Hello,

We sell and service spraying equipment for contractors and farm cooperatives. Many of them treat small, steep or soft plots where a tractor can't go. We'd like you to design a battery-powered crop-spraying quadcopter that we can sell through our dealers, about 300 a year.

It must carry 10 litres (10 kg) of liquid and spray the tank out in no more than 4 minutes. The outer nozzles should be at least 1.7 m apart. Residue is a problem for our customers, so no more than 0.2 litre may stay in the tank, even if the craft stands 10 degrees off level. With a full tank at take-off weight it should be able to hover for 8 minutes and still have a fifth of its charge left.

Our customers already own 44.4 V packs and chargers, and the craft must use these packs: 8 Ah, 195 x 76 x 66 mm, 2.1 kg each, with XT90 plugs.

The craft travels in a van or on a pickup. Made ready for transport it must fit into 800 x 800 mm, 700 mm high, and one person must be able to change it between transport and flight without tools. With packs but no liquid it may weigh up to 20 kg, so that two people can lift it easily.

It works outdoors from 0 to 40 °C, in wind up to 8 m/s, wetted by its own spray and rinsed with water every evening. Pilots land hard on rough ground. A bent leg or a broken propeller blade must be replaceable at the field with ordinary hand tools.

Kind regards

The designer's answer:

**What a full tank asks of the rotors**

I allow 13 kg for the dry craft, 4.2 kg for packs and 10 kg for liquid: 27.2 kg, or 267 N. Gusts need a reserve, so each rotor should give 150 N, 600 N in all, which is 2.25 times the weight.

Hover needs 67 N a rotor. A 780 mm disc has 0.478 m², so the ideal power is 67^1.5/√(2 × 1.225 × 0.478), about 500 W. At two-thirds overall efficiency four rotors draw 3.0 kW, or 68 A at 44.4 V. Ideal power rises as the disc shrinks: 500 mm rotors would draw 106 A and miss the 8 minutes even on two packs.

One pack would give about 6 minutes, and its plug would have to carry the whole peak. Two in parallel give 16 × 0.8 × 60/68 = 11 minutes.

The other load cases are a 3 g landing, 800 N or 200 N a leg, and full thrust on one arm.

**Arms that hang down for transport**

The motors stand 650 mm from the centre. Neighbours are 919 mm apart, which leaves 139 mm between discs. Spread out, the four discs are about 1.7 m across, so the arms must fold.

They could swing sideways on upright pins, but full thrust would then bend the joint across its pin, and any play there would tilt the rotor. I fold them down by 100 degrees, about a level pin 343 mm out and 32 mm below the tube's axis. Lift presses the joint's faces together, and the latch holds only the arm's weight and landing shocks.

Full thrust makes 150 N × 307 mm = 46 N m at the pin. The faces meet 42 to 56 mm above it, so they carry 0.8 to 1.1 kN. A hooked lever on top draws the joint shut with a 3.6 degree wedge, which friction keeps from backing out, and a ball detent backs it up. Nylon washers brake the fold.

The outer arm is aluminium tube, 35 x 1.5 mm. At its sleeve it sees 150 × 252/1,268 = 30 MPa. The root is a cast oval, 58 x 50 mm at the body, about six times as stiff there as the tube would be. Its spigot sees 150 × 362/1,619 = 34 MPa.

**Propellers that fold with the arms**

A one-piece 780 mm propeller, turned across a hanging arm, would make the folded craft about 1.1 m wide; turned along it, it would strike the ground. Each blade therefore pivots 49 mm from the rotor's axis and swings back along the arm.

Blades are glass-filled nylon, moulded round a brass bush. A 65 g blade with its mass centred 188 mm out pulls 2.6 kN at 4,400 rpm. Beside the bush, 126 mm² carries that at 21 MPa. Notch, fatigue and heat aren't in that sum; a long overspeed run must cover them.

A geared motor would run faster and be smaller, but it puts gears and oil into the spray. I drive directly with a 100 rpm/V outrunner. Hover takes 500 W/0.75/279 rad/s = 2.4 N m, against 2.5 rated. The 0.75 is a guess; a heat run at 40 °C must show if a larger motor is needed. At 150 N and 4,000 rpm it takes about 5.4 N m, against 6 peak. That needs some 57 A, slightly more than the 56 A to which the controller limits the draw, so the sum stops at about 148 N. Motor and limit must be raised to reach 150 N, and a thrust test must show it. Thrust passes through a circlip and shim to the lower of two 6901 bearings. Torque goes from the bell straight into the hub through four screws.

**A tank that drains, with the packs in its back**

The liquid hangs centrally below the body, from the four legs, so in a landing its weight goes straight into them and not through the body plates. A flat-bottomed tank would hold a puddle on a slope. This floor falls to a sump; its longest slope is 34 mm in 154 mm, or 12.4 degrees, and still drains when the craft stands 10 degrees off.

A trough in the tank's top takes both packs, close to the centre and under the body. Lips on the tray stop them endways and two straps hold them. The roof stays free for the controller and antennas.

The tank is rotomoulded polyethylene, which suits 300 a year and a hollow shape with two necks. Its mounting bosses are spun on blind, so no screw pierces the wall.

**Legs that may bend, plates that may not**

Splayed legs straddle the 318 mm tank and give a 614 mm track. The price is bending: at the socket, 200 N × 159 mm on an 18 x 1.5 mm tube gives 107 MPa. Two legs landing first see twice that, 214 MPa, below 6061-T6's 240 at yield; sideways drag is still to be added. A 3 g landing on one leg bends it.

The body is two 3 mm phenolic laminate plates, 56 mm apart. Laminate also insulates around the power board. A socket screwed to the lower plate alone would bend that plate, so a post above each leg ties in the upper one. The socket's 200 N × 174 mm = 35 N m then becomes about 590 N along each plate, and twice that when two legs land first. Whether the plates' screw holes outlast a bending leg is to be worked out.

**Booms held by their own weight**

A fixed boom of this span can't travel. Each boom folds at its root and at half length. Up, it leans in 10.5 degrees past vertical; spread, it lies 5.5 degrees above level. Its weight rests it on a stop at both ends. The middle fold has its pin on top when spread, so weight closes that joint too. Four 02 nozzles pass about 0.79 L/min each at 3 bar, 3.2 L/min together, from a 3.5 L/min pump.

**Power in the wet**

Each pack has its own plug and carries 34 A in hover and 113 A at the 225 A peak. The plugs hang outside unsealed and still need a cover. Leads rise through sealed glands to a board between the plates. Arm leads run inside root, hinge and tube, with 50 mm of slack for the fold. The rotors have no fuse, because a blown one would drop the craft. Pump, power module and data radio have their own. Hoses stay outside the body.

**Making three hundred**

Hinges, clamps and sockets are milled from 6061, with inside corners that suit the cutter. Tubes are sawn, and most are drilled in jigs; the rivet holes in each arm tube come from one jig, which sets the rotor upright. Flat aluminium pieces are cut by laser, and the laminate plates are routed. The canopy and lower shell are formed ABS, with drafted sides. Besides the tank, only blades, arm roots and rubber seals get closed moulds. Aluminium is anodised, and the cast roots are painted.

**Assembly and repair**

The tank gets its pump and tray, then the landing gear. The body, with roots and board in place, drops onto the leg sockets; leg posts and top plate follow. Hinges, arms and motor pods come next, then canopy, booms, propellers and packs.

Legs and skids are cross-bolted, not bonded. With the bolts out and the tank brackets slackened, a side of the gear slides down. A propeller lifts off with four screws, which frees its blade bolts.

**Check against the brief**

- 10 litres: met; 10.9 litres to the lips of the necks.
- Sprayed out in 4 minutes: 3.2 by calculation; to be tested.
- Outer nozzles 1.7 m apart: met, 1.97 m.
- Residue of 0.2 litre: under 0.1 estimated; to be tested.
- 8 minutes of hover: 11 by calculation; to be tested.
- Customers' packs: met, two of them.
- Folded size: met, about 715 x 705 x 620 mm, with booms folded and raised and blades stowed.
- No tools for folding: met by finger latches and friction joints; one person alone is to be tried.
- 20 kg without liquid: about 17 kg with the 13 kg allowed above; to be weighed.
- Wind of 8 m/s, 0 to 40 °C, spray and rinsing: to be tested, once the pack plugs have their cover.
- Hard landings: the leg tubes stand 3 g on two legs by calculation, without sideways drag; the plates' screw holes are to be worked out, and drop tests to follow.
- Field repair: the layout allows it with hex keys and small spanners; drawing a bent leg out through its tank bracket is to be tested.

Weak spots that stay open: the loss of one rotor brings the craft down. The flight controller therefore has a satellite fence, and is set to start the rotors only once the pilot has entered the fence for that field. It keeps the craft over ground clear of people, the pilot included, with a margin for how far a failing craft flies on; this may leave some field edges unsprayed. How wide the margin must be is still to be found before release, by stopping one rotor at full working speed and height over empty ground. Full throttle exceeds the pack plugs' 90 A steady rating for some seconds; a heat test with unequal packs must set how long. Only washer friction keeps stowed blades in place; a clip must be added for the road. The left boom, folded and raised, passes the aerial by about 5 mm, so the aerial must move further off. The tank has no baffles, so slosh needs flight tests, and perhaps baffles.

design.py (build123d, millimetres) builds the pieces and their assembly, and ends with product, the parts list, where each made piece names the folder of its shop programs. Its other words: bodies: what moves as one, the first standing still; joins: how the copies of a body hold; joints: a tree, each at 0 in the pose drawn; stops: copies that meet at the end of a range; followers: pushed along until they touch; cables: drawn only; order: each copy with the way it comes from, and how far; show: about six seconds of the product at work; beside: lies by the product; carries: the load of its use; yearly: how many are made in a year; spec: the ratings, loads, sizes and flows of such a product; drives: what moves each axis; tools: tool points with their payload; balances: it walks, flies, swims or balances; tolerances: datums, sizes and fits that matter, by piece. Part 1 of 4:

FILE: design.py
import functools
import math
from typing import NamedTuple

from build123d import *


# ---- Arms: x runs out along the arm, z is up from its axis
ARM_Z = 455
ARM_ANGLES = (-45, 45, 135, 225)  # the first and third rotor turn clockwise
HINGE_AT, MOTOR_AT = 343, 650
TUBE_D, TUBE_WALL, TUBE_GRIP = 35, 1.5, 40
ROOT_START, ROOT_FLANGE, ROOT_WALL = 104, 8, 2.6
ROOT_ROWS = [(178, 29, 25), (196, 27.5, 23.9), (215, 25.4, 22.6), (235, 23.3, 21.3), (255, 21.2, 20), (272, 19.4, 18.8), (288, 18, 18)]  # x, half width, half height
CLAMP_AT, CLAMP_T, CLAMP_W, CLAMP_SCREW = (117, 159), 10, 72, 31
BOND = 0.1  # glue line
TUBE_PLAY = 0.2  # of a sleeve on drawn tube, which is up to 0.15 over size
RIVET_D, RIVET_HOLE, RIVET_AT = 4, 4.1, 26  # from a sleeve's mouth: sets the rotor upright and keeps the joint from turning
SLEEVE_R, SLEEVE_BEVEL, HINGE_L, CABLE_BORE = 20.5, 1.2, 55, 30
EAR_L, EAR_TIP, EAR_TOP, EAR_LOW, EAR_SCREW, EAR_PITCH = 9, 29.5, 5, -7, 25, 11
SLIT, SAW_D, SAW_OUT, SAW_IN = 1.5, 50, 35, 22
MILL_R = 6.5  # inside corners that the 12 mm cutter leaves
PIN_Z, PIN_D, PIN_L, LUG_R, FORK_OUT, LUG_HALF, HEAD_LOW = -32, 6, 30, 8, 15.5, 8, -21
FRICTION_D, FRICTION_T = 18, 1.6  # nylon washers of the arm folds and the blade pivots
FORK_IN = LUG_HALF + FRICTION_T
INNER_HEAD, OUTER_HEAD, PAD_Z, PAD_W = 24, 16, 24, 26
FACE_LAND, FACE_RELIEF = 10, 0.3  # the hinge's halves meet only above this height, far from their pin and close to the latch
LOCK_POSITION = 0.1  # of the holes and the wedge that bring the shut latch to its detent
ARM_FOLD, HEEL_FROM, HEEL_TO, HEEL_R = 100, 4, 17, 3
LATCH_AT, STUD_AT, STUD_D, LATCH_SWING = -8, 8, 5, 45
LATCH_L, LATCH_W, LATCH_WAIST, LATCH_T, LATCH_TAIL, TAIL_R, LATCH_PLAY, LATCH_RIDGE = 40, 19, 14, 9.8, 10.5, 4, 0.1, (5, 3)
CAM_OFFSET, CAM_W, CAM_DEEP, CAM_DRAW = 1, 6, 8.3, 0.03  # the latch's groove is a wedge of 3.6 degrees that draws the joint tight
DIMPLE_D, BALL_D, BALL_OUT = 2, 2.5, 0.58

# ---- Motor pod, about the motor's axis
POD_D, POD_WALL, POD_LOW, DECK_Z, DECK_T = 92, 1.8, -21, 14, 3
MOUNT_MOUTH, MOUNT_NECK, MOUNT_FLARE, NECK_HALF = -95, -52, -67, 21
COVER_T, COVER_CIRCLE = 1.5, 41.5
LEAD_SLOT = 38.5
DECK_WINDOW, DECK_WINDOW_AT, COVER_VENTS = (30, 10), 37, [(40, 5, 25), (24, 5, 34)]  # cooling air rises through cover and deck, and the bell flings it out under its rim
ESC, ESC_SCREW = (56, 36, 14), 20
BEARING_D, BEARING_BORE, BEARING_W = 24, 12, 6  # 6901
CARRIER_PILOT, CARRIER_FLANGE, CARRIER_TUBE, CARRIER_CIRCLE, CARRIER_TOP = 30, 52, 32, 21, 38
STATOR_D, STATOR_Z, STATOR_H, SLOTS, POLES = 81, 20, 16, 36, 42
BELL_LOW, BELL_BORE, BELL_STEP, BELL_LID, BELL_TOP, BOSS_D, BOSS_TOP = 16, 89, 37, 40, 43, 46, 47
SHAFT_SEAT, SHAFT_HEAD, SHAFT_LOW, CLIP_Z = 14, 18, 6.5, 9
SHAFT_GRIP = 0.044  # 14 u6 in the bell's H7 bore, which stays tight when the motor is warm
PRESS, DOWEL_GRIP, SLOT_PLAY, LEAD_IN = 0.03, 0.02, 0.3, 0.5

# ---- Propeller
PIVOT_AT, STOW = 49, 92
HUB_W, HUB_T, HUB_FLANGE, HUB_PLATE, HUB_SCREW, PLATE_SCREW = 20, 7, 6, 4, (14, 11), 24
HUB_LAND, HUB_STEP, NUT_RELIEF = 28, 1.5, 2.5  # beyond its land the plate is free to bend, so that the pivot's nut sets the blade's friction
BOLT_D, BOLT_L, BUSH_D = 6, 20, 10
BLADE_T, EYE_R, SHANK_L = 9, 13, 14  # a blade pulls 2.6 kN at 4400 rpm: 21 MPa beside its bush, and 29 MPa on it
BLADE_Z = BOSS_TOP + HUB_T + FRICTION_T + BLADE_T / 2
HUB_TOP = BLADE_Z + BLADE_T / 2 + FRICTION_T
# x, leading edge, trailing edge, their heights, thickness in the middle and at the edges
EDGE_LAND = 1
BLADE_ROWS = [(9, 11.6, -11.6, 0, 0, 8.6, 8.2), (15, 11.6, -12, 0, 0, 8.5, 7.8), (27, 11.8, -18, 1.5, -2, 7, 3.8), (45, 12.3, -34, 4, -6.5, 5, 1.4),
              *((*row, EDGE_LAND) for row in [(68, 13, -47, 6, -10, 4.3), (88, 13.5, -49, 6.5, -10.5, 4.3), (128, 13, -45, 6, -8, 4.2), (188, 11.5, -36, 5, -5, 3.9),
                                              (258, 8, -26, 4, -2, 3.2), (328, 4, -18, 3, 0.4, 2.3), (341, 3, -16, 3, 0.7, 2)])]
TIP_R = 5
CORING_W, CORING_PITCH, CORING_SKIN, CORING_END = 1.6, 4.5, 3.5, 55  # grooves in the root's underside leave ribs along the pull, and no wall over 4.5
CAMBER = 0.3  # of the rise from trailing to leading edge: 150 N at 4000 rpm

# ---- Centre body
PLATE_T, PLATE_GAP = 3, 56
FLOOR_Z, ROOF_Z = ARM_Z - PLATE_GAP / 2, ARM_Z + PLATE_GAP / 2
BELLY_Z, TOP_Z = FLOOR_Z - PLATE_T, ROOF_Z + PLATE_T
BOTTOM_HALF, BOTTOM_CORNER, TOP_HALF, TOP_CORNER = 147, 177, 142, 168
TONGUE, TONGUE_HALF, WHIP_AT = 180, 9, (-166, 18)  # the aerial stands beside the folded left boom
SKIRT_Z, SHOULDER_Z, BROW_Z, CROWN_Z = 428, 491, 501, 525
SKIRT_HALF, SKIRT_CORNER, SKIRT_DRAFT, SHELL_WALL = 150, 180, 3.5, 1.4
CROWN = [(0, -66, 14), (27, -58, 12), (65, -21, 24), (65, 102, 9), (45, 118, 13), (0, 126, 30)]  # right half: x, y, run of the corner's round
BROW = [(0, -141, 70), (98, -124, 6), (134, -95, 6), (134, 97, 6), (98, 131, 6), (0, 142, 70)]
SKIRT_BOW = 1
FLUTE_DEEP, FLUTE_W = 2.5, 10
ARCH_R, ARCH_Z, ARCH_FOOT, ARCH_LOW = 33, -3, 34, -42
SKIRT_SCREW_X, SKIRT_SCREW_Z, LAMP_Z = 69, 436, 459
CUSHION_T = 1  # rubber washers keep the screws from cracking the shells
POST_W, POST_NOSE, POST_FOOT = 8, 13.5, 17
PAN_HALF, PAN_RIM, PAN_DEEP, PAN_WALL, PAN_SCREW = 82, 96, 14, 1.8, (90, 30)
BOARD, BOARD_R, BOARD_T, BOARD_POST, BOARD_SCREW = 120, 6, 2, 8, 52
BOARD_TOP = FLOOR_Z + BOARD_POST + BOARD_T
ARM_SOCKET_AT, XT60_PITCH, XT30_PITCH, PACK_PADS, PAD_Y = 58, 7.2, 5, (-23, -7.5, 7.5, 23), -49
PUMP_SOCKET, MODULE_SOCKET, RADIO_SOCKET = (-50, 0), (0, 50), (-24, 50)
SMALL_SOCKETS = [(PUMP_SOCKET, 90), (MODULE_SOCKET, 0)]
XH, XH_PITCH = (7.4, 5.8, 7), 2.5  # the radio's 5 V has a plug of its own kind, which fits no socket that carries the packs' voltage
PACK_GLANDS, PACK_LEAD, SIDE_GLAND = [(x, -124) for x in (-48, -26, 26, 48)], 6.3, (-120, -20)  # one for each pack lead, and one for the thin leads
GLAND = {12: (15, 21, 17), 20: (24, 26, 26)}  # thread: across flats, height, nut across flats
SIDE_LEADS = [((0, 3), 4.5), ((-2, -3), 2.5), ((2, -3), 2.5), ((-4.5, 0), 2.5)]  # pump supply, pump signal, flow meter, aerial
LAMP_NOTCH, PAN_DRAIN = (20, 22), (68, 3)
COAX_HOLE, CABLE_SLOT = (-125, -20), 70
MAST_D, SEAT_Z, PUCK_D, PUCK_H, PUCK_OFF = 6, 606, 64, 14, 6
MAST_XY = CLAMP_AT[0] / math.sqrt(2)
MAST_CABLE, BOOT_HOLE, BOOT_OFF, BOOT_Z, BOOT_H = 5.3, 14, 2.5, 512, 10  # the antenna's lead lies behind the mast, where the hole leaves 6.5 for its plug to pass
MAST_FLAT, ANTENNA_PLUG = (0.5, 10), (5, 12, 4)  # the flat keeps the compass's heading; the plug's diameter, length and depth in its socket

# ---- Landing gear: z runs up the leg from the skid's axis, x points outward
SKID_X, SKID_Z, SKID_HALF, LEG_Y, LEG_LEAN = 307, 15, 244, 68, 23
LEG_D, LEG_WALL, FITTING, FITTING_R = 18, 1.5, 24, 8
FOAM_D, FOAM_L = 30, 155
SIN, COS = math.sin(math.radians(LEG_LEAN)), math.cos(math.radians(LEG_LEAN))
LEG_TOP = (BELLY_Z - SKID_Z) / COS
LEG_TOP_X = SKID_X - LEG_TOP * SIN
TEE_SEAT, TEE_BLOCK, TEE_TOP, TEE_BOLT = 11, 13, 36, 25
SOCKET_SEAT, SOCKET_BASE, SOCKET_LOW, SOCKET_BOLT = -10, -12, -38, -27
SOCKET_SCREWS = [(-4.5, 14), (-4.5, -14), (-17, 0)]  # on the plate, from the leg's axis
LEG_POST_FOOT, LEG_POST_WEB, LEG_POST_SCREWS = 6, (-12, 8, 8), (-7.5, 3.5)  # foot; web from, to and thick; screws in the top plate
RING_R, RING_EAR, RING_SCREW, SMALL_EAR = 12, 21, 17, 5
BRACKET_AT, BRACKET_L, BRACKET_REACH, BRACKET_T = 345.5, 14, 43, 6
BAR_AT, BAR_L, BAR_H, BAR_T, LEG_CLAMP_L, LEG_CLAMP_SCREW = 135, 168, 28, 3, 20, 11.5

# ---- Tank
TANK_HALF, TANK_TOP, TROUGH_Z, TANK_LOW, TANK_WALL = 159, 314, 273, 167, 2.6
BILGE_R = 80  # the nozzle of a folded boom swings past it
SUMP_Y, SUMP_DEEP, SUMP_R = -18, 34, 130  # the floor funnels to one low line, and the tank holds 10.9 litres to the lips of its necks
SILL_H, SILL_L = 7, 26  # across the trough's near end
TANK_PARTING, TANK_NOSE, TANK_REAR, TANK_TAIL, TANK_DRAFT = -115, 38, 136, 20, 1
NECK_TOP, NECK_TILT, NECK_D, NECK_PITCH, NECK_MOUTH, NECK_BLEND = (209, -115, 325), 45, 60, 6, 44, 7
THREAD_DEEP, THREAD_CREST, THREAD_FLANK, THREAD_LOW, THREAD_TURNS, THREAD_GRIP = 2.5, 1.6, 0.35, -14.5, 1.5, 2  # S60 x 6, the canister thread DIN 61
CAP_WALL, CAP_DEEP, CAP_GAP, CAP_RIBS = 2, 21, 1.7, 12
BOSS_FOOT, BOSS_H, BOSS_THREAD = 20, 8, 7  # blind M4 bosses, spun on so that no hole pierces the wall
OUTLET_AT, OUTLET_D, PUMP_AT, PUMP_AXIS, PORT_X = 16, 16, 118, -25, 0  # up the floor from the sump
PUMP_FEET = [(x, y) for x in (28, -40) for y in (-28, 28)]
PACK, PACK_Y, STRAP_Y, STRAP_T = (76, 195, 66), 24, 50, 2
TRAY_T, TRAY_L, LIP_W, LIP_H, LIP_PLAY = 2, 220, 88, 20, 0.5  # a lip at each end stops the packs
TRAY_SCREWS = [(x, PACK_Y + y) for x in (-62, 62) for y in (-103, 103)]
PLUG_AT = (48, -175, 301)

# ---- Booms: z runs along the boom from its pivot, x points to the nozzles' side
BOOM_PIVOT, BOOM_LEAN, BOOM_SWING = (38, 152), 10.5, 95
BOOM_D, BOOM_WALL, BOOM_FOLD, BOOM_END = 18, 1, 358, 709
FORK_W, FORK_GAP, FORK_SCREWS = 30, 12, [(y, z) for y in (-10.5, 10.5) for z in (127, 139)]
STOP_ARM, STOP_D, TONGUE_R, TONGUE_T = 9, 4, 13.5, 10
KNUCKLE_W, KNUCKLE_NECK, KNUCKLE_SEAT, KNUCKLE_BOLT, KNUCKLE_TOP = 23, 18, 22, 35, 48
HALF_R, HALF_L, HALF_SEAT, HALF_PIN, HALF_LUG, HALF_W, HALF_SCREW = 11.5, 30, 3, -17, 4.5, 6.5, (16, -20)
NOZZLE_AT, NOZZLE_RING, NOZZLE_PAD, NOZZLE_CLAMP_L = (150, 697), 13, 16, 22
HOSE_D, BARB_Z, BARB_START, BARB_END, VALVE_Z, VALVE_TILT, VALVE_L, GREEN_Z, GREEN_H = 6, 8, 15, 27, 22, 58, 34, 54, 32

RADIO_AT, RADIO_TURN = (-87, -431), 2

UP = (Align.CENTER, Align.CENTER, Align.MIN)
DOWN = (Align.CENTER, Align.CENTER, Align.MAX)
X, Y, Z = Vector(1, 0, 0), Vector(0, 1, 0), Vector(0, 0, 1)
PITCH = {3: 0.5, 4: 0.7, 5: 0.8, 6: 1}
CLEAR = {3: 3.4, 4: 4.5, 5: 5.5}
BOTH = (1, -1)


class Drilling(NamedTuple):
    """A hole: kind is plain, reamed, tapped, spot (a flat spot face) or dimple; depth is that of its full diameter or thread."""
    at: tuple
    way: Vector
    d: float
    depth: float
    kind: str = "plain"
    through: bool = True

    @property
    def core_depth(self):
        return self.depth + (0 if self.through or self.kind != "tapped" else 3 * PITCH[self.d])

    def solid(self):
        if self.kind == "dimple":
            return Solid.make_cone(self.d / 2, 0, self.d / 2, Plane(self.at, z_dir=self.way))
        hole = Solid.make_cylinder(self.d / 2, self.depth, Plane(self.at, z_dir=self.way))
        if self.core_depth > self.depth:
            return hole.fuse(Solid.make_cylinder((self.d - PITCH[self.d]) / 2, self.core_depth, Plane(self.at, z_dir=self.way)))
        return hole


def holes(drillings):
    return [h.solid() for h in drillings]


def polar(r, angle):
    return r * math.cos(math.radians(angle)), r * math.sin(math.radians(angle))


def belt(*wheels):
    """The face inside a taut band round circles (x, y, r), anticlockwise; r below 0 is a hollow, 0 a corner."""
    runs, edges = [], []
    for (x0, y0, r0), (x1, y1, r1) in zip(wheels, wheels[1:] + wheels[:1]):
        a = math.atan2(y1 - y0, x1 - x0) - math.acos((r0 - r1) / math.hypot(x1 - x0, y1 - y0))
        out = Vector(math.cos(a), math.sin(a))
        runs.append((Vector(x0, y0) + out * r0, Vector(x1, y1) + out * r1))
    for (p, q), (after, _) in zip(runs, runs[1:] + runs[:1]):
        edges.append(Edge.make_line(p, q))
        if (after - q).length > 1e-6:
            edges.append(Edge.make_tangent_arc(q, (q - p).normalized(), after))
    return Face(Wire(edges))


def rounded(*corners):
    """A polygon of corners (x, y, radius), anticlockwise."""
    wheels = []
    for before, (x, y, r), after in zip(corners[-1:] + corners[:-1], corners, corners[1:] + corners[:1]):
        a, b = (Vector(*before[:2]) - Vector(x, y)).normalized(), (Vector(*after[:2]) - Vector(x, y)).normalized()
        centre = Vector(x, y) + (a + b) * (r / abs(a.cross(b).Z))
        wheels.append((centre.X, centre.Y, math.copysign(r, b.cross(a).Z)))
    return belt(*wheels)


def eased(*corners):
    """A convex polygon of corners (x, y, run), anticlockwise, each rounded over the length run of both its sides."""
    turn = lambda a, b, c: math.radians((Vector(*b[:2]) - Vector(*a[:2])).get_angle(Vector(*c[:2]) - Vector(*b[:2])))
    return rounded(*((*b[:2], b[2] / math.tan(turn(a, b, c) / 2)) for a, b, c in zip(corners[-1:] + corners[:-1], corners, corners[1:] + corners[:1])))


def mirrored(half):
    """A whole outline from its right half."""
    return [*half, *((-x, *rest) for x, *rest in reversed(half))]


def octagon(half, corner, r):
    """Corners of a square that is cut off across the arms, at the distance corner from its middle."""
    short = corner * math.sqrt(2) - half
    return mirrored([(short, -half, r), (half, -short, r), (half, short, r), (short, half, r)])


def spun(*points):
    """A face for revolving about Z, from (diameter, z) points."""
    return Face(Wire.make_polygon([(d / 2, 0, z) for d, z in points]))


def rod(d, start, way, length):
    return Solid.make_cylinder(d / 2, length, Plane(start, z_dir=way))


def socket_bore(d, mouth, way, depth, lead=LEAD_IN):
    """A bore with its lead-in chamfer."""
    return Plane(mouth, z_dir=way) * Solid.revolve(spun((0, 0), (d + 2 * lead, 0), (d, lead), (d, depth), (0, depth)), 360, Axis.Z)


def place(at, way=Z, x=None):
    return Plane(at, x_dir=x, z_dir=way).location


def tube(d, wall, length, drillings=()):
    with BuildPart() as part:
        with BuildSketch():
            Circle(d / 2)
            Circle(d / 2 - wall, mode=Mode.SUBTRACT)
        extrude(amount=length)
        if drillings:
            add(holes(drillings), mode=Mode.SUBTRACT)
    return part.part


def ring(bore, outside, t):
    return tube(outside, (outside - bore) / 2, t)


# ================================================================ Centre body

def on_arms(x, ys=(0,)):
    return [tuple(Vector(x, y).rotate(Axis.Z, a))[:2] for a in ARM_ANGLES for y in ys]


CLAMP_SCREWS = [p for x in CLAMP_AT for p in on_arms(x, (-CLAMP_SCREW, CLAMP_SCREW))]
LEG_POSTS = [Rot(0, 0, a) * Pos(LEG_TOP_X, s * LEG_Y, FLOOR_Z) for a in (0, 180) for s in BOTH]
LEG_SCREWS = [tuple((p * Pos(x, y)).position)[:2] for p in LEG_POSTS for x, y in SOCKET_SCREWS]
LEG_TOP_SCREWS = [tuple((p * Pos(x, 0)).position)[:2] for p in LEG_POSTS for x in LEG_POST_SCREWS]
BOARD_SCREWS = [(sx * BOARD_SCREW, sy * BOARD_SCREW) for sx in BOTH for sy in BOTH]
PAN_SCREWS = [(sx * PAN_SCREW[0], sy * PAN_SCREW[1]) for sx in BOTH for sy in BOTH]
LEAN = math.tan(math.radians(SKIRT_DRAFT))
SKIRT_OUT = X.rotate(Axis.Y, -SKIRT_DRAFT)
POST_AT = SKIRT_HALF - (SKIRT_SCREW_Z - SKIRT_Z) * LEAN - SHELL_WALL - POST_NOSE
FLUTES = [*((a, s * SKIRT_SCREW_X) for a in (-90, 90) for s in BOTH), (0, 0), (180, 0)]
POSTS = [Rot(0, 0, a) * Pos(POST_AT - FLUTE_DEEP, y) for a, y in FLUTES]
POST_SCREWS = [tuple(p.position)[:2] for p in POSTS]


def plate_holes(points, d):
    return [Drilling((x, y, PLATE_T), -Z, d, PLATE_T) for x, y in points]


BOTTOM_PLATE_HOLES = [*plate_holes(CLAMP_SCREWS + LEG_SCREWS, CLEAR[4]), *plate_holes(BOARD_SCREWS + PAN_SCREWS + POST_SCREWS, CLEAR[3]), *plate_holes([WHIP_AT], 6.5)]
TOP_PLATE_HOLES = [*plate_holes(CLAMP_SCREWS + LEG_TOP_SCREWS, CLEAR[4]), *plate_holes(POST_SCREWS, CLEAR[3]), *plate_holes([COAX_HOLE], 6.5)]


def make_bottom_plate():
    corners = octagon(BOTTOM_HALF, BOTTOM_CORNER, 4)
    far, near = WHIP_AT[1] + TONGUE_HALF, WHIP_AT[1] - TONGUE_HALF
    tongue = [(-BOTTOM_HALF, far, 5), (-TONGUE, far, 5), (-TONGUE, near, 5), (-BOTTOM_HALF, near, 5)]  # carries the aerial
    with BuildPart() as part:
        with BuildSketch():
            add(rounded(*corners[:6], *tongue, *corners[6:]))
            RectangleRounded(84, 120, 14, mode=Mode.SUBTRACT)  # opening under the board
            for d, places in zip(GLAND, (PACK_GLANDS, [SIDE_GLAND])):
                with Locations(*places):
                    Circle(d / 2 + 0.15, mode=Mode.SUBTRACT)
        extrude(amount=PLATE_T)
        add(holes(BOTTOM_PLATE_HOLES), mode=Mode.SUBTRACT)
    return part.part


def make_top_plate():
    with BuildPart() as part:
        with BuildSketch():
            add(rounded(*octagon(TOP_HALF, TOP_CORNER, 4)))
            with PolarLocations(ARM_SOCKET_AT + 14, 4, ARM_ANGLES[0]):
                RectangleRounded(54, 44, 10, mode=Mode.SUBTRACT)  # a hand reaches the arm plugs
            with Locations((0, -CABLE_SLOT), (0, CABLE_SLOT + 50)):
                SlotOverall(44, 14, mode=Mode.SUBTRACT)  # cable ways
            with Locations((0, -TOP_HALF)):
                RectangleRounded(LAMP_NOTCH[0], 2 * LAMP_NOTCH[1], 8, mode=Mode.SUBTRACT)  # the lamp and its lead come down through it with the canopy
        extrude(amount=PLATE_T)
        add(holes(TOP_PLATE_HOLES), mode=Mode.SUBTRACT)
    return part.part


POST_SCREW_AT = Vector(POST_NOSE, 0, SKIRT_SCREW_Z - FLOOR_Z)
POST_HOLES = [Drilling((0, 0, 0), Z, 3, 7, "tapped", False), Drilling((0, 0, PLATE_GAP), -Z, 3, 7, "tapped", False), Drilling(tuple(POST_SCREW_AT), -SKIRT_OUT, 3, 7.5, "tapped", False)]


def make_frame_post():
    nose = lambda z: POST_NOSE - (z - POST_SCREW_AT.Z) * LEAN
    h = POST_W / 2
    with BuildPart() as part:
        with BuildSketch(Plane.XZ):
            add(rounded((-h, 0, 0), (nose(0), 0, 1), (nose(POST_FOOT), POST_FOOT, 3), (h, POST_FOOT, 4), (h, PLATE_GAP, 0), (-h, PLATE_GAP, 0)))
        extrude(amount=h, both=True)
        add(holes(POST_HOLES), mode=Mode.SUBTRACT)
    return part.part


def between(a, b, share):
    return [tuple(u + (v - u) * share for u, v in zip(p, q)) for p, q in zip(a, b)]


@functools.cache
def canopy_body(wall=0.0, below=0.0):
    """The canopy as a solid, or with a wall the room inside it; below lengthens its skirt. Its levels are rings of corners (x, y, run, z)."""
    def whole(half, z):
        return [(*corner, z) for corner in [*half, *mirrored(half[1:-1])[len(half) - 2:]]]

    def skirt(z):
        back = (z - SKIRT_Z) * LEAN + wall
        bow = SKIRT_HALF + SKIRT_BOW - back
        return whole([(0, -bow, 55), *octagon(SKIRT_HALF - back, SKIRT_CORNER - back, 6 - 0.4 * wall)[:4], (0, bow, 55)], z)

    def blend(a, corner, b, shares):
        return [between(between(a, corner, u), between(corner, b, u), u) for u in shares]

    hem, shoulder = skirt(SKIRT_Z - below), skirt(SHOULDER_Z - 0.5 * wall)
    brow = whole([(x * (1 - 0.004 * wall), y * (1 - 0.004 * wall), r) for x, y, r in BROW], BROW_Z - 0.87 * wall)
    crown = whole([(x, y - 0.4 * wall * (y > 0), r) for x, y, r in CROWN], CROWN_Z - wall)
    flat = [(0.84 * x, 0.84 * y + 7, 0.84 * r, z) for x, y, r, z in crown]
    bend, thirds = 1 - 0.15 * wall, (0, 1 / 3, 2 / 3, 1)
    eaves = blend(between(shoulder, hem, 0.05 * bend), shoulder, between(shoulder, brow, 0.25 * bend), thirds)
    crease = blend(between(brow, shoulder, 0.2), brow, between(brow, crown, 0.05), thirds)
    ridge = blend(between(crown, brow, 0.16), crown, flat, (0, 0.25, 0.5, 0.75))
    with BuildPart() as dome:
        for rings in ([hem, eaves[0]], eaves, [eaves[-1], crease[0]], crease, [crease[-1], ridge[0]], ridge):
            loft([Pos(0, 0, level[0][3]) * eased(*(corner[:3] for corner in level)) for level in rings], ruled=len(rings) == 2)
    with BuildPart() as flute:  # takes a screw's head
        for z in (SKIRT_Z - 8, CROWN_Z):
            x, y = SKIRT_HALF - FLUTE_DEEP - (z - SKIRT_Z) * LEAN - wall, FLUTE_W / 2 + 0.7 * wall
            with BuildSketch(Plane.XY.offset(z)):
                add(rounded((x, y, 1.5 + 0.6 * wall), (x, -y, 1.5 + 0.6 * wall), (x + 10, -y - 10, 0), (x + 10, y + 10, 0)))
        loft(ruled=True)
    return dome.part - [Rot(0, 0, a) * Pos(0, y) * flute.part for a, y in FLUTES]


def arch(less=0.0, low=-PLATE_GAP / 2):
    """The notch in the canopy's corner, across the arm."""
    foot = ARCH_FOOT - less + (-PLATE_GAP / 2 - low) * (ARCH_FOOT - ARCH_R) / (PLATE_GAP / 2 + ARCH_Z)
    return belt((-foot, low, 0), (foot, low, 0), (0, ARCH_Z, ARCH_R - less))


SKIRT_SCREWS = [p * place(POST_SCREW_AT + Z * FLOOR_Z + SKIRT_OUT * SHELL_WALL, SKIRT_OUT) for p in POSTS]
LAMP = Rot(0, 0, -90) * place((SKIRT_HALF + 0.75 * SKIRT_BOW - (LAMP_Z - SKIRT_Z) * LEAN, 0, LAMP_Z), SKIRT_OUT)
CANOPY_HOLES = [
    *(Drilling(tuple((p * Pos(0, 0, 1)).position), -Plane(p).z_dir, d, SHELL_WALL + 2) for p, d in [*((s, 4) for s in SKIRT_SCREWS), (LAMP, 6.2)]),
    *(Drilling((s * MAST_XY, MAST_XY + BOOT_OFF, CROWN_Z), -Z, BOOT_HOLE, 16) for s in BOTH)]


def make_canopy():
    with BuildPart() as part:
        add(canopy_body())
        add(canopy_body(SHELL_WALL, 2), mode=Mode.SUBTRACT)
        for a in ARM_ANGLES:
            with BuildSketch(Plane((*polar(CLAMP_AT[1], a), ARM_Z), x_dir=polar(1, a + 90), z_dir=polar(1, a))):
                add(arch(low=ARCH_LOW))
            extrude(amount=30, mode=Mode.SUBTRACT)
        add(holes(CANOPY_HOLES), mode=Mode.SUBTRACT)
    return part.part


def pan_body(wall=0.0):
    """The lower shell upside down on its flange, or with a wall the room inside it."""
    with BuildPart() as part:
        for z, half in ((-5, PAN_HALF + 1), (PAN_DEEP - wall, PAN_HALF - 2)):
            with BuildSketch(Plane.XY.offset(z)):
                RectangleRounded(2 * (half - wall), 2 * (half - wall), 24 - wall)
        loft(ruled=True)
        fillet(part.edges().group_by(Axis.Z)[-1], 5 - wall)
        with Locations((0, 0, PAN_WALL - wall)):
            Box(2 * PAN_RIM + 40, 2 * PAN_RIM + 40, 10, align=DOWN)
        fillet(part.edges().filter_by_position(Axis.Z, PAN_WALL - wall - 0.1, PAN_WALL - wall + 0.1).filter_by(lambda e: max(map(abs, e.center())) < PAN_RIM), 1 + wall)
    return part.part


PAN_HOLES = [*(Drilling((x, y, PAN_WALL), -Z, CLEAR[3], PAN_WALL) for x, y in PAN_SCREWS), *(Drilling((sx * PAN_DRAIN[0], sy * PAN_DRAIN[0], PAN_DEEP), -Z, PAN_DRAIN[1], PAN_WALL) for sx in BOTH for sy in BOTH)]


def make_lower_shell():
    with BuildPart() as part:
        with BuildSketch(Plane.XY.offset(-1)):
            RectangleRounded(2 * PAN_RIM, 2 * PAN_RIM, 36)
        extrude(amount=PAN_DEEP + 2)
        add(pan_body(), mode=Mode.INTERSECT)
        add(pan_body(PAN_WALL), mode=Mode.SUBTRACT)
        add(holes(PAN_HOLES), mode=Mode.SUBTRACT)
    return part.part


def make_distribution_board():
    with BuildPart() as part:
        with BuildSketch():
            RectangleRounded(BOARD, BOARD, BOARD_R)
            with Locations(*BOARD_SCREWS):
                Circle(1.6, mode=Mode.SUBTRACT)
            with Locations(*on_arms(ARM_SOCKET_AT, (-XT60_PITCH / 2, XT60_PITCH / 2))):
                Circle(2.25, mode=Mode.SUBTRACT)  # pins of the arm sockets
            with Locations(*((x + dx, y + dy) for (x, y), a in SMALL_SOCKETS for s in BOTH for dx, dy in [polar(s * XT30_PITCH / 2, a)])):
                Circle(0.9, mode=Mode.SUBTRACT)  # pins of the supply sockets
            with Locations(*((RADIO_SOCKET[0] + s * XH_PITCH / 2, RADIO_SOCKET[1]) for s in BOTH)):
                Circle(0.5, mode=Mode.SUBTRACT)  # pins of the radio socket
            with Locations(*((x, PAD_Y) for x in PACK_PADS)):
                Circle(2.2, mode=Mode.SUBTRACT)  # pack leads
        extrude(amount=BOARD_T)
    return part.part


FOOT_T, FOOT_BOSS, FOOT_W = 4, 14, 11
MAST_LOW = TOP_Z + FOOT_T
MAST_FOOT_HOLES = [*(Drilling((0, s * CLAMP_SCREW, FOOT_T), -Z, CLEAR[4], FOOT_T) for s in BOTH), Drilling((0, 0, FOOT_BOSS), -Z, MAST_D + BOND, FOOT_BOSS - FOOT_T, "spot", False)]


def make_mast_foot():
    with BuildPart() as part:
        with BuildSketch():
            SlotCenterToCenter(2 * CLAMP_SCREW, FOOT_W, rotation=90)
        extrude(amount=FOOT_T)
        Cylinder(FOOT_W / 2 - 0.5, FOOT_BOSS, align=UP)
        add(holes(MAST_FOOT_HOLES), mode=Mode.SUBTRACT)
    return part.part


SEAT_T, SEAT_HUB, SEAT_NECK, SEAT_D = 2, 13, 14, 44
MAST_L = SEAT_Z - SEAT_T - MAST_LOW
SEAT_PROFILE = [(SEAT_NECK - 1, -SEAT_HUB), (SEAT_NECK, 0.5 - SEAT_HUB), (SEAT_NECK, -SEAT_T), (SEAT_D, -SEAT_T), (SEAT_D, 0)]
SEAT_HOLES = [Drilling((0, -SEAT_NECK / 2, -8), Y, 3, 4.5, "tapped")]


def make_mast():
    with BuildPart() as part:
        Cylinder(MAST_D / 2, MAST_L, align=UP)
        with Locations((0, -MAST_D / 2, MAST_L)):
            Box(MAST_D, 2 * MAST_FLAT[0], MAST_FLAT[1], align=DOWN, mode=Mode.SUBTRACT)
    return part.part


def make_mast_boot():
    with BuildPart() as part:
        with BuildSketch():
            with Locations((0, BOOT_OFF)):
                Circle(BOOT_HOLE / 2 + 0.5)
            Circle(MAST_D / 2 - 0.15, mode=Mode.SUBTRACT)
            with Locations((0, MAST_CABLE + 4)):
                SlotCenterToCenter(8, 2.2, rotation=90, mode=Mode.SUBTRACT)  # open to the rim, and grips the lead
        extrude(amount=BOOT_H)
    return part.part


def make_antenna_seat():
    with BuildPart() as part:
        revolve(spun((0, -SEAT_HUB), *SEAT_PROFILE, (0, 0)), Axis.Z)
        add(rod(MAST_D + BOND, (0, 0, -SEAT_HUB), Z, SEAT_HUB - SEAT_T), mode=Mode.SUBTRACT)
        add(holes(SEAT_HOLES), mode=Mode.SUBTRACT)
    return part.part


PAD = (42, 66, 3)


def make_damping_pad():
    with BuildPart() as part:
        with BuildSketch():
            RectangleRounded(*PAD[:2], 5)
            RectangleRounded(PAD[0] - 22, PAD[1] - 22, 4, mode=Mode.SUBTRACT)
        extrude(amount=PAD[2])
    return part.part


# ================================================================ Arms

ROOT_END = HINGE_AT - HINGE_L + TUBE_GRIP
ROOT_OVAL = ROOT_ROWS[0][1:]


def root_body():
    with BuildPart() as part:
        for x, w, h in ROOT_ROWS:
            with BuildSketch(Plane.YZ.offset(x)):
                Ellipse(w, h - 0.001)
        loft()
        with BuildSketch(Plane.YZ.offset(ROOT_START)):
            Ellipse(ROOT_OVAL[0], ROOT_OVAL[1] - 0.001)
        extrude(amount=ROOT_ROWS[0][0] - ROOT_START)
        with BuildSketch(Plane.YZ.offset(ROOT_START)):
            Ellipse(ROOT_OVAL[0] + 2.5, ROOT_OVAL[1] + 2.5)  # flange behind the inner clamp
            with Locations((ROOT_OVAL[0] + 2, 0)):
                Rectangle(1, 5)  # land for the gate
        extrude(amount=ROOT_FLANGE)
        add(rod(TUBE_D, (ROOT_ROWS[-1][0], 0, 0), X, TUBE_GRIP))
        chamfer(part.edges().group_by(Axis.X)[-1], 0.6)
    return part.part


def root_room(past=1.0):
    """The hollow of the arm root, which tapers all along for its core."""
    spigot = TUBE_D / 2 - 2
    rows = [(ROOT_START - past, *(v - ROOT_WALL + 0.63 + 0.018 * past for v in ROOT_OVAL)), (ROOT_ROWS[0][0], *(v - ROOT_WALL - 0.6 for v in ROOT_OVAL)),
            *((x, w - ROOT_WALL, h - ROOT_WALL) for x, w, h in ROOT_ROWS[2:-1:2]), (ROOT_ROWS[-1][0], spigot, spigot), (ROOT_END + past, *[spigot - 0.0175 * (TUBE_GRIP + past)] * 2)]
    with BuildPart() as part:
        for x, w, h in rows:
            with BuildSketch(Plane.YZ.offset(x)):
                Ellipse(w, h - 0.001)
        loft(ruled=True)
    return part.part


def rivet_hole(at, side, outside, wall):
    """Across a wall toward the axis, which passes through the point at."""
    return Drilling(tuple(Vector(at) + side * outside), -side, RIVET_HOLE, wall + 0.5)


ROOT_HOLES = [rivet_hole((ROOT_ROWS[-1][0] + RIVET_AT, 0, 0), -Z, TUBE_D / 2, ROOT_WALL)]


def make_arm_root():
    with BuildPart() as part:
        add(root_body())
        add(root_room(), mode=Mode.SUBTRACT)
        add(holes(ROOT_HOLES), mode=Mode.SUBTRACT)
    return part.part


ROOT_CLAMP_HOLES = [Drilling((0, sy * CLAMP_SCREW, sz * PLATE_GAP / 2), -Z * sz, 4, 10.5, "tapped", False) for sy in BOTH for sz in BOTH]


def make_root_clamp():
    w, h = CLAMP_W / 2, PLATE_GAP / 2
    with BuildPart() as part:
        with BuildSketch(Plane.YZ):
            add(rounded(*mirrored([(w, -h, 1), (w, -12, 3), (w - 3.5, -6, 10), (w - 3.5, 6, 10), (w, 12, 3), (w, h, 1)])))
            Ellipse(ROOT_OVAL[0] + BOND, ROOT_OVAL[1] + BOND, mode=Mode.SUBTRACT)
        extrude(amount=CLAMP_T / 2, both=True)
        add(holes(ROOT_CLAMP_HOLES), mode=Mode.SUBTRACT)
    return part.part


GASKET_L, GASKET_T = 13, 3


def make_arm_gasket():
    with BuildPart() as part:
        with BuildSketch(Plane.YZ):
            Ellipse(ROOT_OVAL[0] + 2, ROOT_OVAL[1] + 2)
        extrude(amount=GASKET_L)
        with BuildSketch(Plane.YZ.offset(GASKET_L)):
            add(arch(-0.5))  # the canopy's edge sinks into it
        extrude(amount=-GASKET_T)
        with BuildSketch(Plane.YZ):
            Ellipse(ROOT_OVAL[0] - 0.5, ROOT_OVAL[1] - 0.5)  # stretched onto the root
        extrude(amount=GASKET_L, mode=Mode.SUBTRACT)
    return part.part


def eared():
    """A sleeve's section through its two clamp ears."""
    with BuildSketch() as flat:
        Circle(SLEEVE_R)
        with Locations((0, (EAR_TOP + EAR_LOW) / 2)):
            RectangleRounded(2 * EAR_TIP, EAR_TOP - EAR_LOW, 1.5)
        fillet(flat.vertices().filter_by(lambda v: abs(v.X) < SLEEVE_R + 0.1 and EAR_LOW - 0.1 < v.Y < EAR_TOP + 0.1), MILL_R)
    return flat.sketch


def ear_holes(x):
    return [h for s in BOTH for h in (
        Drilling((x, s * EAR_SCREW, EAR_TOP + 3), -Z, 6.5, 3, "spot", False), Drilling((x, s * EAR_SCREW, EAR_TOP), -Z, CLEAR[3], EAR_TOP, through=False),
        Drilling((x, s * EAR_SCREW, 0), -Z, 3, 2 - EAR_LOW, "tapped"))]


def saw_cuts(mouth, way, deep=5):
    """Where the slitting saw's middle runs on both sides of a sleeve: from before its mouth to deep behind it."""
    return [((mouth - way * SAW_D / 2, s * SAW_OUT), (mouth + way * deep, s * SAW_OUT)) for s in BOTH]


def slits(mouth, way, deep=5):
    with BuildPart() as part:
        with BuildSketch():
            for a, b in saw_cuts(mouth, way, deep):
                with Locations(((a[0] + b[0]) / 2, a[1])):
                    SlotCenterToCenter(abs(a[0] - b[0]), SAW_D)
        extrude(amount=SLIT / 2, both=True)
    return part.part


def hinge_half(way, head, side_view):
    """A slit sleeve that runs from the joint face toward way; its head carries the latch pad above and the lugs below."""
    with BuildPart() as block:
        with BuildSketch(Plane.YZ) as end:
            add(belt((0, 0, SLEEVE_R), (PAD_W / 2 - 1, PAD_Z - 1, 1), (1 - PAD_W / 2, PAD_Z - 1, 1)))
            Rectangle(2 * FORK_OUT, 60, align=(Align.CENTER, Align.MAX))
            fillet(end.vertices().filter_by(lambda v: -SLEEVE_R < v.Y < -10), MILL_R)
        extrude(amount=40, both=True)
        with BuildSketch(Plane.XZ):
            add(side_view)
        extrude(amount=30, both=True, mode=Mode.INTERSECT)
    with BuildPart() as part:
        add(block.part)
        add(rod(2 * SLEEVE_R, (way * head, 0, 0), X * way, HINGE_L - head))
        with BuildSketch(Plane.YZ.offset(way * HINGE_L)):
            add(eared())
        extrude(amount=-way * EAR_L)
        chamfer(part.faces().sort_by(Axis((0, 0, 0), X * way))[-1].edges(), SLEEVE_BEVEL)
        add(socket_bore(TUBE_D + TUBE_PLAY, (way * HINGE_L, 0, 0), -X * way, TUBE_GRIP), mode=Mode.SUBTRACT)
        add(socket_bore(CABLE_BORE, (0, 0, 0), X * way, HINGE_L), mode=Mode.SUBTRACT)
        add(slits(way * HINGE_L, -way), mode=Mode.SUBTRACT)
    return part.part


def on_tail(angle):
    x, y = polar(LATCH_TAIL, 180 - angle)
    return LATCH_AT + x, y


STOP_PIN_D, STOP_PIN_DEEP = 3, 5
LATCH_HUB = 8
SLEEVE_WALL = SLEEVE_R - TUBE_D / 2
LATCH_STOP = on_tail(LATCH_SWING + math.degrees(math.acos((LATCH_HUB - TAIL_R) / LATCH_TAIL) - math.acos((LATCH_HUB + STOP_PIN_D / 2) / LATCH_TAIL)))  # meets the open latch's tail
INNER_HINGE_HOLES = [
    *ear_holes(EAR_L / 2 - HINGE_L), Drilling((0, FORK_OUT, PIN_Z), -Y, PIN_D, 2 * FORK_OUT, "reamed"), Drilling((LATCH_AT, 0, PAD_Z), -Z, 4, PAD_Z - CABLE_BORE / 2 + 0.5, "tapped"),
    Drilling((*LATCH_STOP, PAD_Z), -Z, STOP_PIN_D - DOWEL_GRIP, STOP_PIN_DEEP, "reamed", False), *(Drilling((*on_tail(a), PAD_Z), -Z, DIMPLE_D, DIMPLE_D / 2, "dimple", False) for a in (0, LATCH_SWING)),
    rivet_hole((RIVET_AT - HINGE_L, 0, 0), -Z, SLEEVE_R, SLEEVE_WALL)]
STUD_DEEP = 8
OUTER_HINGE_HOLES = [*ear_holes(HINGE_L - EAR_L / 2), Drilling((0, LUG_HALF, PIN_Z), -Y, PIN_D, 2 * LUG_HALF, "reamed"), Drilling((STUD_AT, 0, PAD_Z), -Z, STUD_D - DOWEL_GRIP, PAD_Z - CABLE_BORE / 2 + 0.5, "reamed"),
                     rivet_hole((HINGE_L - RIVET_AT, 0, 0), -Z, SLEEVE_R, SLEEVE_WALL)]


def make_inner_hinge():
    nose = LUG_R - 3
    side = belt((-INNER_HEAD, 30, 0), (-INNER_HEAD, PIN_Z + 5, 0), (0, PIN_Z, LUG_R), (nose, PIN_Z + nose, 3), (0, PIN_Z + LUG_R, 0), (0, 30, 0))
    with BuildPart() as part:
        add(hinge_half(-1, INNER_HEAD, side))
        with Locations((0, 0, HEAD_LOW)):
            Box(2 * INNER_HEAD, 2 * FORK_IN, 30, align=DOWN, mode=Mode.SUBTRACT)
        add(holes(INNER_HINGE_HOLES), mode=Mode.SUBTRACT)
    return part.part


def make_outer_hinge():
    nose = LUG_R - 3
    heel = [Vector(-along, 0, HEAD_LOW - PIN_Z - HEEL_R).rotate(Axis.Y, -ARM_FOLD) for along in (HEEL_FROM, HEEL_TO)]  # lies flat on the fork's roof when the arm is folded
    face = [(0, 30, 0), (0, FACE_LAND, 0), (FACE_RELIEF, FACE_LAND, 0), (FACE_RELIEF, PIN_Z + LUG_R, 0)]
    side = belt(*face, (-nose, PIN_Z + nose, 3), *((p.X, PIN_Z + p.Z, HEEL_R) for p in heel), (OUTER_HEAD, PIN_Z + 5, 0), (OUTER_HEAD, 30, 0))
    with BuildPart() as part:
        add(hinge_half(1, OUTER_HEAD, side))
        add(socket_bore(CABLE_BORE, (0, 0, 0), X, OUTER_HEAD, LEAD_IN + FACE_RELIEF), mode=Mode.SUBTRACT)  # the leads slide over this edge
        with Locations(*((0, s * (LUG_HALF + 10), HEAD_LOW) for s in BOTH)):
            Box(2 * OUTER_HEAD, 20, 40, align=DOWN, mode=Mode.SUBTRACT)
        add(holes(OUTER_HINGE_HOLES), mode=Mode.SUBTRACT)
    return part.part


LATCH_HOLES = [Drilling((0, 0, LATCH_T), -Z, 5, LATCH_T, "reamed"), Drilling((-LATCH_TAIL, 0, LATCH_T), -Z, 4, LATCH_T, "tapped")]


def pin_track(radius, start, end, d):
    """A curved slot with play at its sides, whose ends meet a pin of diameter d at the two angles."""
    short = math.degrees(SLOT_PLAY / 2 / radius)
    return SlotArc(Edge.make_circle(radius, start_angle=start + short, end_angle=end - short), d + SLOT_PLAY)


def make_latch():
    reach, w, waist = STUD_AT - LATCH_AT, LATCH_W / 2, LATCH_WAIST / 2
    flank = [(0, 0, LATCH_HUB), (reach - 2, waist + 30, -30), (LATCH_L - 2, w - 2, 2)]
    cam = math.hypot(reach, CAM_OFFSET) + STUD_D / 2 - CAM_DRAW - CAM_W / 2
    with BuildPart() as part:
        with BuildSketch():
            add(belt((-LATCH_TAIL, 0, TAIL_R), *((x, -y, r) for x, y, r in flank), *reversed(flank)))
        extrude(amount=LATCH_T)
        with BuildSketch(Plane.XY.offset(LATCH_T)):
            with Locations(((LATCH_HUB + LATCH_L - 1) / 2, 0)):
                SlotOverall(LATCH_L - 1 - LATCH_HUB, LATCH_RIDGE[0])  # finger ridge
        extrude(amount=LATCH_RIDGE[1])
        with BuildSketch():
            with Locations((0, CAM_OFFSET)):
                SlotArc(Edge.make_circle(cam, start_angle=-math.degrees(CAM_OFFSET / reach), end_angle=60), CAM_W)  # hooks the stud
        extrude(amount=CAM_DEEP, mode=Mode.SUBTRACT)
        add(holes(LATCH_HOLES), mode=Mode.SUBTRACT)
    return part.part


TUBE_START = HINGE_AT + HINGE_L - TUBE_GRIP
ARM_TUBE_L = MOTOR_AT + MOUNT_MOUTH + TUBE_GRIP - TUBE_START
ARM_TUBE_HOLES = [rivet_hole((0, 0, z), side, TUBE_D / 2, TUBE_WALL) for z, side in ((TUBE_GRIP - RIVET_AT, -X), (ARM_TUBE_L - TUBE_GRIP + RIVET_AT, X))]


def make_arm_tube():
    return tube(TUBE_D, TUBE_WALL, ARM_TUBE_L, ARM_TUBE_HOLES)


COVER_SCREWS = [polar(COVER_CIRCLE, 45 + 90 * k) for k in range(4)]
CARRIER_SCREWS = [polar(CARRIER_CIRCLE, 45 + 90 * k) for k in range(4)]
MOUNT_EAR_HOLES = [h for k in (0, 1) for h in ear_holes(MOUNT_MOUTH + EAR_L / 2 + k * EAR_PITCH)]
MOUNT_HOLES = [
    *MOUNT_EAR_HOLES, *(Drilling((x, y, DECK_Z), -Z, CLEAR[4], DECK_T) for x, y in CARRIER_SCREWS), *(Drilling((x, y, POD_LOW), Z, 3, 8, "tapped", False) for x, y in COVER_SCREWS),
    Drilling((MOUNT_MOUTH + TUBE_GRIP, 0, -3), X, 22, 13), rivet_hole((MOUNT_MOUTH + RIVET_AT, 0, 0), Z, SLEEVE_R, SLEEVE_WALL)]


def make_motor_mount():
    ear = MOUNT_MOUTH + EAR_L + EAR_PITCH
    flank = [(MOUNT_FLARE, NECK_HALF + 30, -30), (ear + MILL_R, NECK_HALF + MILL_R, -MILL_R), (ear, EAR_TIP + 1, 0), (MOUNT_MOUTH, EAR_TIP + 1, 0)]
    with BuildPart() as part:
        with BuildSketch(Plane.YZ.offset(MOUNT_MOUTH)):
            add(eared())
        extrude(amount=MOUNT_NECK - MOUNT_MOUTH)
        with Locations((MOUNT_NECK, 0, POD_LOW)):
            Box(2 * POD_D, 2 * POD_D, DECK_Z - POD_LOW, align=(Align.MIN, Align.CENTER, Align.MIN))
        with BuildSketch():
            add(belt((0, 0, POD_D / 2), *flank, *((x, -y, r) for x, y, r in reversed(flank))))
        extrude(amount=30, both=True, mode=Mode.INTERSECT)
        with Locations(*(((MOUNT_MOUTH + ear) / 2, s * (EAR_TIP + MILL_R - 1.8)) for s in BOTH)):
            Cylinder(MILL_R, 2 * SLEEVE_R, mode=Mode.SUBTRACT)  # between the two ears of each side
        with BuildSketch(Plane.XY.offset(POD_LOW)) as room:
            Circle(POD_D / 2 - POD_WALL)
            with Locations(*COVER_SCREWS):
                Circle(3.5, mode=Mode.SUBTRACT)
            fillet(room.vertices().filter_by(lambda v: abs(v.Y) > 1 and math.hypot(v.X, v.Y) > POD_D / 2 - POD_WALL - 0.01), MILL_R)
        extrude(amount=DECK_Z - DECK_T - POD_LOW, mode=Mode.SUBTRACT)
        with BuildSketch(Plane.XY.offset(DECK_Z)):
            with PolarLocations(DECK_WINDOW_AT, 4):
                SlotOverall(*DECK_WINDOW, rotation=90)  # the outer one also takes the motor's leads
        extrude(amount=-DECK_T, mode=Mode.SUBTRACT)
        add(socket_bore(CARRIER_PILOT, (0, 0, DECK_Z), -Z, DECK_T), mode=Mode.SUBTRACT)
        add(socket_bore(TUBE_D + TUBE_PLAY, (MOUNT_MOUTH, 0, 0), X, TUBE_GRIP), mode=Mode.SUBTRACT)
        add(slits(MOUNT_MOUTH, 1, SAW_IN), mode=Mode.SUBTRACT)
        add(holes(MOUNT_HOLES), mode=Mode.SUBTRACT)
    return part.part


def make_pod_cover():  # also cools the speed controller
    with BuildPart() as part:
        with BuildSketch():
            Circle(POD_D / 2)
            with Locations(*COVER_SCREWS, (ESC_SCREW, 0), (-ESC_SCREW, 0)):
                Circle(CLEAR[3] / 2, mode=Mode.SUBTRACT)
            for length, width, y in COVER_VENTS:
                with Locations((0, y), (0, -y)):
                    SlotOverall(length, width, mode=Mode.SUBTRACT)
        extrude(amount=COVER_T)
    return part.part


# ================================================================ Motor and propeller

CARRIER_LOW = DECK_Z - DECK_T
CARRIER_HOLES = [Drilling((x, y, DECK_Z), Z, 4, STATOR_Z - DECK_Z, "tapped") for x, y in CARRIER_SCREWS]
PILOT_D, STATOR_SEAT, BEARING_SEAT, CARRIER_BORE = CARRIER_PILOT - 0.04, CARRIER_TUBE - 0.04, BEARING_D - 0.01, 21
CARRIER_UPPER = [(STATOR_SEAT - 1, CARRIER_TOP), (STATOR_SEAT, CARRIER_TOP - 0.5), (STATOR_SEAT, STATOR_Z), (CARRIER_FLANGE, STATOR_Z), (CARRIER_FLANGE, DECK_Z)]
CARRIER_LOWER = [(PILOT_D - 1, CARRIER_LOW), (PILOT_D, CARRIER_LOW + 0.5), (PILOT_D, DECK_Z)]


def make_stator_carrier():
    with BuildPart() as part:
        revolve(spun((CARRIER_BORE, CARRIER_TOP), *CARRIER_UPPER, *reversed(CARRIER_LOWER), (CARRIER_BORE, CARRIER_LOW)), Axis.Z)
        add([socket_bore(BEARING_SEAT, (0, 0, z), way, BEARING_W) for z, way in ((CARRIER_TOP, -Z), (CARRIER_LOW, Z))], mode=Mode.SUBTRACT)  # 24 M7, for 6901 bearings
        add(holes(CARRIER_HOLES), mode=Mode.SUBTRACT)
    return part.part

HUB_SCREWS = [(sx * HUB_SCREW[0], sy * HUB_SCREW[1]) for sx in BOTH for sy in BOTH]
BELL_HOLES = [Drilling((x, y, BOSS_TOP), -Z, 4, BOSS_TOP - BELL_LID, "tapped") for x, y in HUB_SCREWS]
BELL_OUTSIDE = [(BOSS_D - 1, BOSS_TOP), (BOSS_D, BOSS_TOP - 0.5), (BOSS_D, BELL_TOP), (POD_D - 3, BELL_TOP), (POD_D, BELL_TOP - 1.5), (POD_D, BELL_LOW)]
BELL_INSIDE = [(BELL_BORE + 0.8, BELL_LOW), (BELL_BORE, BELL_LOW + 0.4), (BELL_BORE, BELL_STEP), (BELL_BORE - 4, BELL_STEP), (BELL_BORE - 4, BELL_LID)]


def make_motor_bell():
    with BuildPart() as part:
        revolve(spun((0, BOSS_TOP), *BELL_OUTSIDE, *BELL_INSIDE, (0, BELL_LID)), Axis.Z)
        add(socket_bore(SHAFT_SEAT, (0, 0, BOSS_TOP), -Z, BOSS_TOP - BELL_LID), mode=Mode.SUBTRACT)
        add(holes(BELL_HOLES), mode=Mode.SUBTRACT)
    return part.part


JOURNAL, SHAFT_TOP, CLIP_GROOVE = BEARING_BORE + 0.005, BOSS_TOP + 2, (11.5, 1.1)  # DIN 471 groove for 12
SHAFT_PROFILE = [(JOURNAL - 1, SHAFT_LOW), (JOURNAL, SHAFT_LOW + 0.5), (JOURNAL, CARRIER_TOP), (SHAFT_SEAT - 0.5, CARRIER_TOP), (SHAFT_SEAT + SHAFT_GRIP, CARRIER_TOP + 1),
                 (SHAFT_SEAT + SHAFT_GRIP, BOSS_TOP), (SHAFT_HEAD - 0.04, BOSS_TOP), (SHAFT_HEAD - 0.04, SHAFT_TOP)]
SHAFT_GROOVES = [(CLIP_GROOVE[0], CLIP_Z + 1), (BEARING_BORE - 0.4, CARRIER_TOP), (SHAFT_SEAT - 0.4, BOSS_TOP)]  # the circlip's, and run-outs for the grinding wheel


def make_motor_shaft():
    with BuildPart() as part:
        revolve(spun((0, SHAFT_LOW), *SHAFT_PROFILE, (0, SHAFT_TOP)), Axis.Z)
        add([Pos(0, 0, z - CLIP_GROOVE[1]) * ring(d, SHAFT_HEAD, CLIP_GROOVE[1]) for d, z in SHAFT_GROOVES], mode=Mode.SUBTRACT)
    return part.part


HUB_HOLES = [
    *(Drilling((x, y, BOSS_TOP + HUB_FLANGE), -Z, CLEAR[4], HUB_FLANGE) for x, y in HUB_SCREWS), *(Drilling((0, s * PIVOT_AT, BOSS_TOP + HUB_T), -Z, BOLT_D, HUB_T - NUT_RELIEF, "reamed") for s in BOTH),
    *(Drilling((0, s * PLATE_SCREW, HUB_TOP), -Z, 3, 9, "tapped", False) for s in BOTH)]
HUB_WINDOW = (32, 11)


def make_hub():
    over = math.radians(STOW - 90)
    block = PIVOT_AT + 2 - (EYE_R + 2 + (HUB_W / 2 - 2) * math.sin(over)) / math.cos(over)  # its corners stop the blades' shanks
    with BuildPart() as part:
        with BuildSketch(Plane.XY.offset(BOSS_TOP)) as base:
            SlotCenterToCenter(2 * PIVOT_AT, HUB_W, rotation=90)
            RectangleRounded(2 * HUB_SCREW[0] + 10, 2 * HUB_SCREW[1] + 10, 4)
            fillet(base.vertices().filter_by(lambda v: abs(abs(v.X) - HUB_W / 2) < 0.01 and abs(v.Y) < PLATE_SCREW), 4.5)
        extrude(amount=HUB_FLANGE)
        with BuildSketch(Plane.XY.offset(BOSS_TOP)):
            SlotCenterToCenter(2 * PIVOT_AT, HUB_W, rotation=90)
        extrude(amount=HUB_T)
        for half, top in ((block, HUB_TOP - HUB_STEP), (HUB_LAND, HUB_TOP)):
            with BuildSketch(Plane.XY.offset(BOSS_TOP + HUB_T)):
                RectangleRounded(HUB_W, 2 * half, 2)
                SlotOverall(*HUB_WINDOW, rotation=90, mode=Mode.SUBTRACT)
            extrude(amount=top - BOSS_TOP - HUB_T)
        with Locations(*((0, s * PIVOT_AT, BOSS_TOP) for s in BOTH)):
            Box(2 * HUB_W, 2 * EYE_R, NUT_RELIEF, align=UP, mode=Mode.SUBTRACT)  # lifts the pivots' nuts clear of the bell
        add(socket_bore(SHAFT_HEAD, (0, 0, BOSS_TOP), Z, 2.5, 0.4), mode=Mode.SUBTRACT)  # pilot on the shaft's head
        add(holes(HUB_HOLES), mode=Mode.SUBTRACT)
    return part.part


HUB_PLATE_HOLES = [Drilling((0, s * PIVOT_AT, HUB_PLATE), -Z, BOLT_D, HUB_PLATE, "reamed") for s in BOTH]


def make_hub_plate():
    w = HUB_W / 2
    with BuildPart() as part:
        with BuildSketch():
            add(belt((0, -PIVOT_AT, w), (w + 17.5, -PLATE_SCREW, -20), (w + 17.5, PLATE_SCREW, -20), (0, PIVOT_AT, w), (-w - 17.5, PLATE_SCREW, -20), (-w - 17.5, -PLATE_SCREW, -20)))
            SlotOverall(HUB_WINDOW[0] - 4, 6, rotation=90, mode=Mode.SUBTRACT)
            with Locations((0, PLATE_SCREW), (0, -PLATE_SCREW)):
                Circle(CLEAR[3] / 2, mode=Mode.SUBTRACT)
        extrude(amount=HUB_PLATE)
        add(holes(HUB_PLATE_HOLES), mode=Mode.SUBTRACT)
    return part.part


def even(rows, count):
    """Rows at steps that grow evenly, on curves that pass through the given ones and never overshoot them."""
    rates = [[(v - u) / (b[0] - a[0]) for u, v in zip(a, b)] for a, b in zip(rows, rows[1:])]
    slopes = [rates[0], *([2 * p * q / (p + q) if p * q > 0 else 0 for p, q in zip(a, b)] for a, b in zip(rates, rates[1:])), rates[-1]]
    out = []
    for i in range(count):
        x = rows[0][0] + (rows[-1][0] - rows[0][0]) * (i / (count - 1) + 2 * (i / (count - 1)) ** 2) / 3
        k = max(j for j in range(len(rows) - 1) if rows[j][0] <= x)
        h = rows[k + 1][0] - rows[k][0]
        t = (x - rows[k][0]) / h
        out.append([(1 + 2 * t) * (1 - t) ** 2 * a + t * (1 - t) ** 2 * h * p + t * t * (3 - 2 * t) * b + t * t * (t - 1) * h * q for a, b, p, q in zip(rows[k], rows[k + 1], slopes[k], slopes[k + 1])])
    return out


BLADE_STATIONS = even(BLADE_ROWS, 28)


def camber(row, s):
    """The point of a blade section's middle line at the share s of its chord."""
    x, lead, trail, lead_z, trail_z = row[:5]
    return Vector(x, lead + (trail - lead) * s, lead_z + (trail_z - lead_z) * s + 4 * CAMBER * (lead_z - trail_z) * s * (1 - s))


def aerofoil(row):
    shares, fullness = (0, 0.04, 0.14, 0.32, 0.55, 0.8, 1), (0, 0.48, 0.85, 1, 0.86, 0.45, 0)
    thick, land = row[5:]
    top, under = ([camber(row, s) + Z * side * (land + (thick - land) * f) / 2 for s, f in zip(shares, fullness)] for side in BOTH)
    upper, lower = (Edge.make_spline(skin, parameters=[s ** 0.7 for s in shares]) for skin in (top, under))
    return Wire([upper, Edge.make_three_point_arc(top[-1], camber(row, 1) - Y * land / 8, under[-1]), lower, Edge.make_three_point_arc(under[0], camber(row, 0) + Y * land / 8, top[0])])


@functools.cache
def blade_body():
    tip, lead, trail = BLADE_ROWS[-1][:3]
    with BuildPart() as part:
        for side in BOTH:
            with BuildSketch():
                add(belt((0, 0, EYE_R), (SHANK_L - 2, 2 - EYE_R, 2), (SHANK_L - 2, EYE_R - 2, 2)))
            extrude(amount=side * BLADE_T / 2, taper=1.5)
        add(Solid.make_loft([aerofoil(row) for row in BLADE_STATIONS]))
        with BuildSketch():
            add(belt((-SHANK_L, 0, 0), (0, -90, 0), (tip - 40, -60, 0), (tip - TIP_R - 0.2, trail + TIP_R - 2.5, TIP_R), (tip - TIP_R - 0.2, lead - TIP_R + 2, TIP_R), (tip - 40, 50, 0), (0, 90, 0)))  # rounds the tip
        extrude(amount=20, both=True, mode=Mode.INTERSECT)
    return part.part


@functools.cache
def make_blade_ccw():
    loop = 2 * CORING_PITCH
    with BuildPart() as coring:
        with BuildSketch(Plane.XY.offset(BLADE_T / 2)):
            with Locations((CORING_END / 2, 0)):
                SlotCenterToCenter(CORING_END, 2 * loop + CORING_W)
                SlotCenterToCenter(CORING_END, 2 * loop - CORING_W, mode=Mode.SUBTRACT)
            with Locations((CORING_END, 0)):
                Rectangle(4 * loop, 4 * loop, align=(Align.MIN, Align.CENTER), mode=Mode.SUBTRACT)
            for k, start in ((1, 7.5), (0, 9), (-1, 7.5), (-3, 22)):
                with Locations(((start + CORING_END) / 2, k * CORING_PITCH)):
                    SlotCenterToCenter(CORING_END - start, CORING_W)
        extrude(amount=-BLADE_T - 2, taper=-0.7)
        add(Pos(0, 0, -CORING_SKIN) * blade_body(), mode=Mode.INTERSECT)
    with BuildPart() as part:
        add(blade_body())
        add(coring.part, mode=Mode.SUBTRACT)
        Cylinder(BUSH_D / 2, BLADE_T, mode=Mode.SUBTRACT)  # moulded round its bush
    return part.part


def make_blade_cw():
    with BuildPart() as part:
        add(make_blade_ccw())
        mirror(about=Plane.XZ, mode=Mode.REPLACE)
    return part.part


# ================================================================ Landing gear

LEG_L = LEG_TOP + SOCKET_SEAT - TEE_SEAT
CROSS = 3.2  # holes of the cross bolts
LEG_HOLES = [Drilling((0, LEG_D / 2, z - TEE_SEAT), -Y, CROSS, LEG_D) for z in (TEE_BOLT, LEG_TOP + SOCKET_BOLT)]
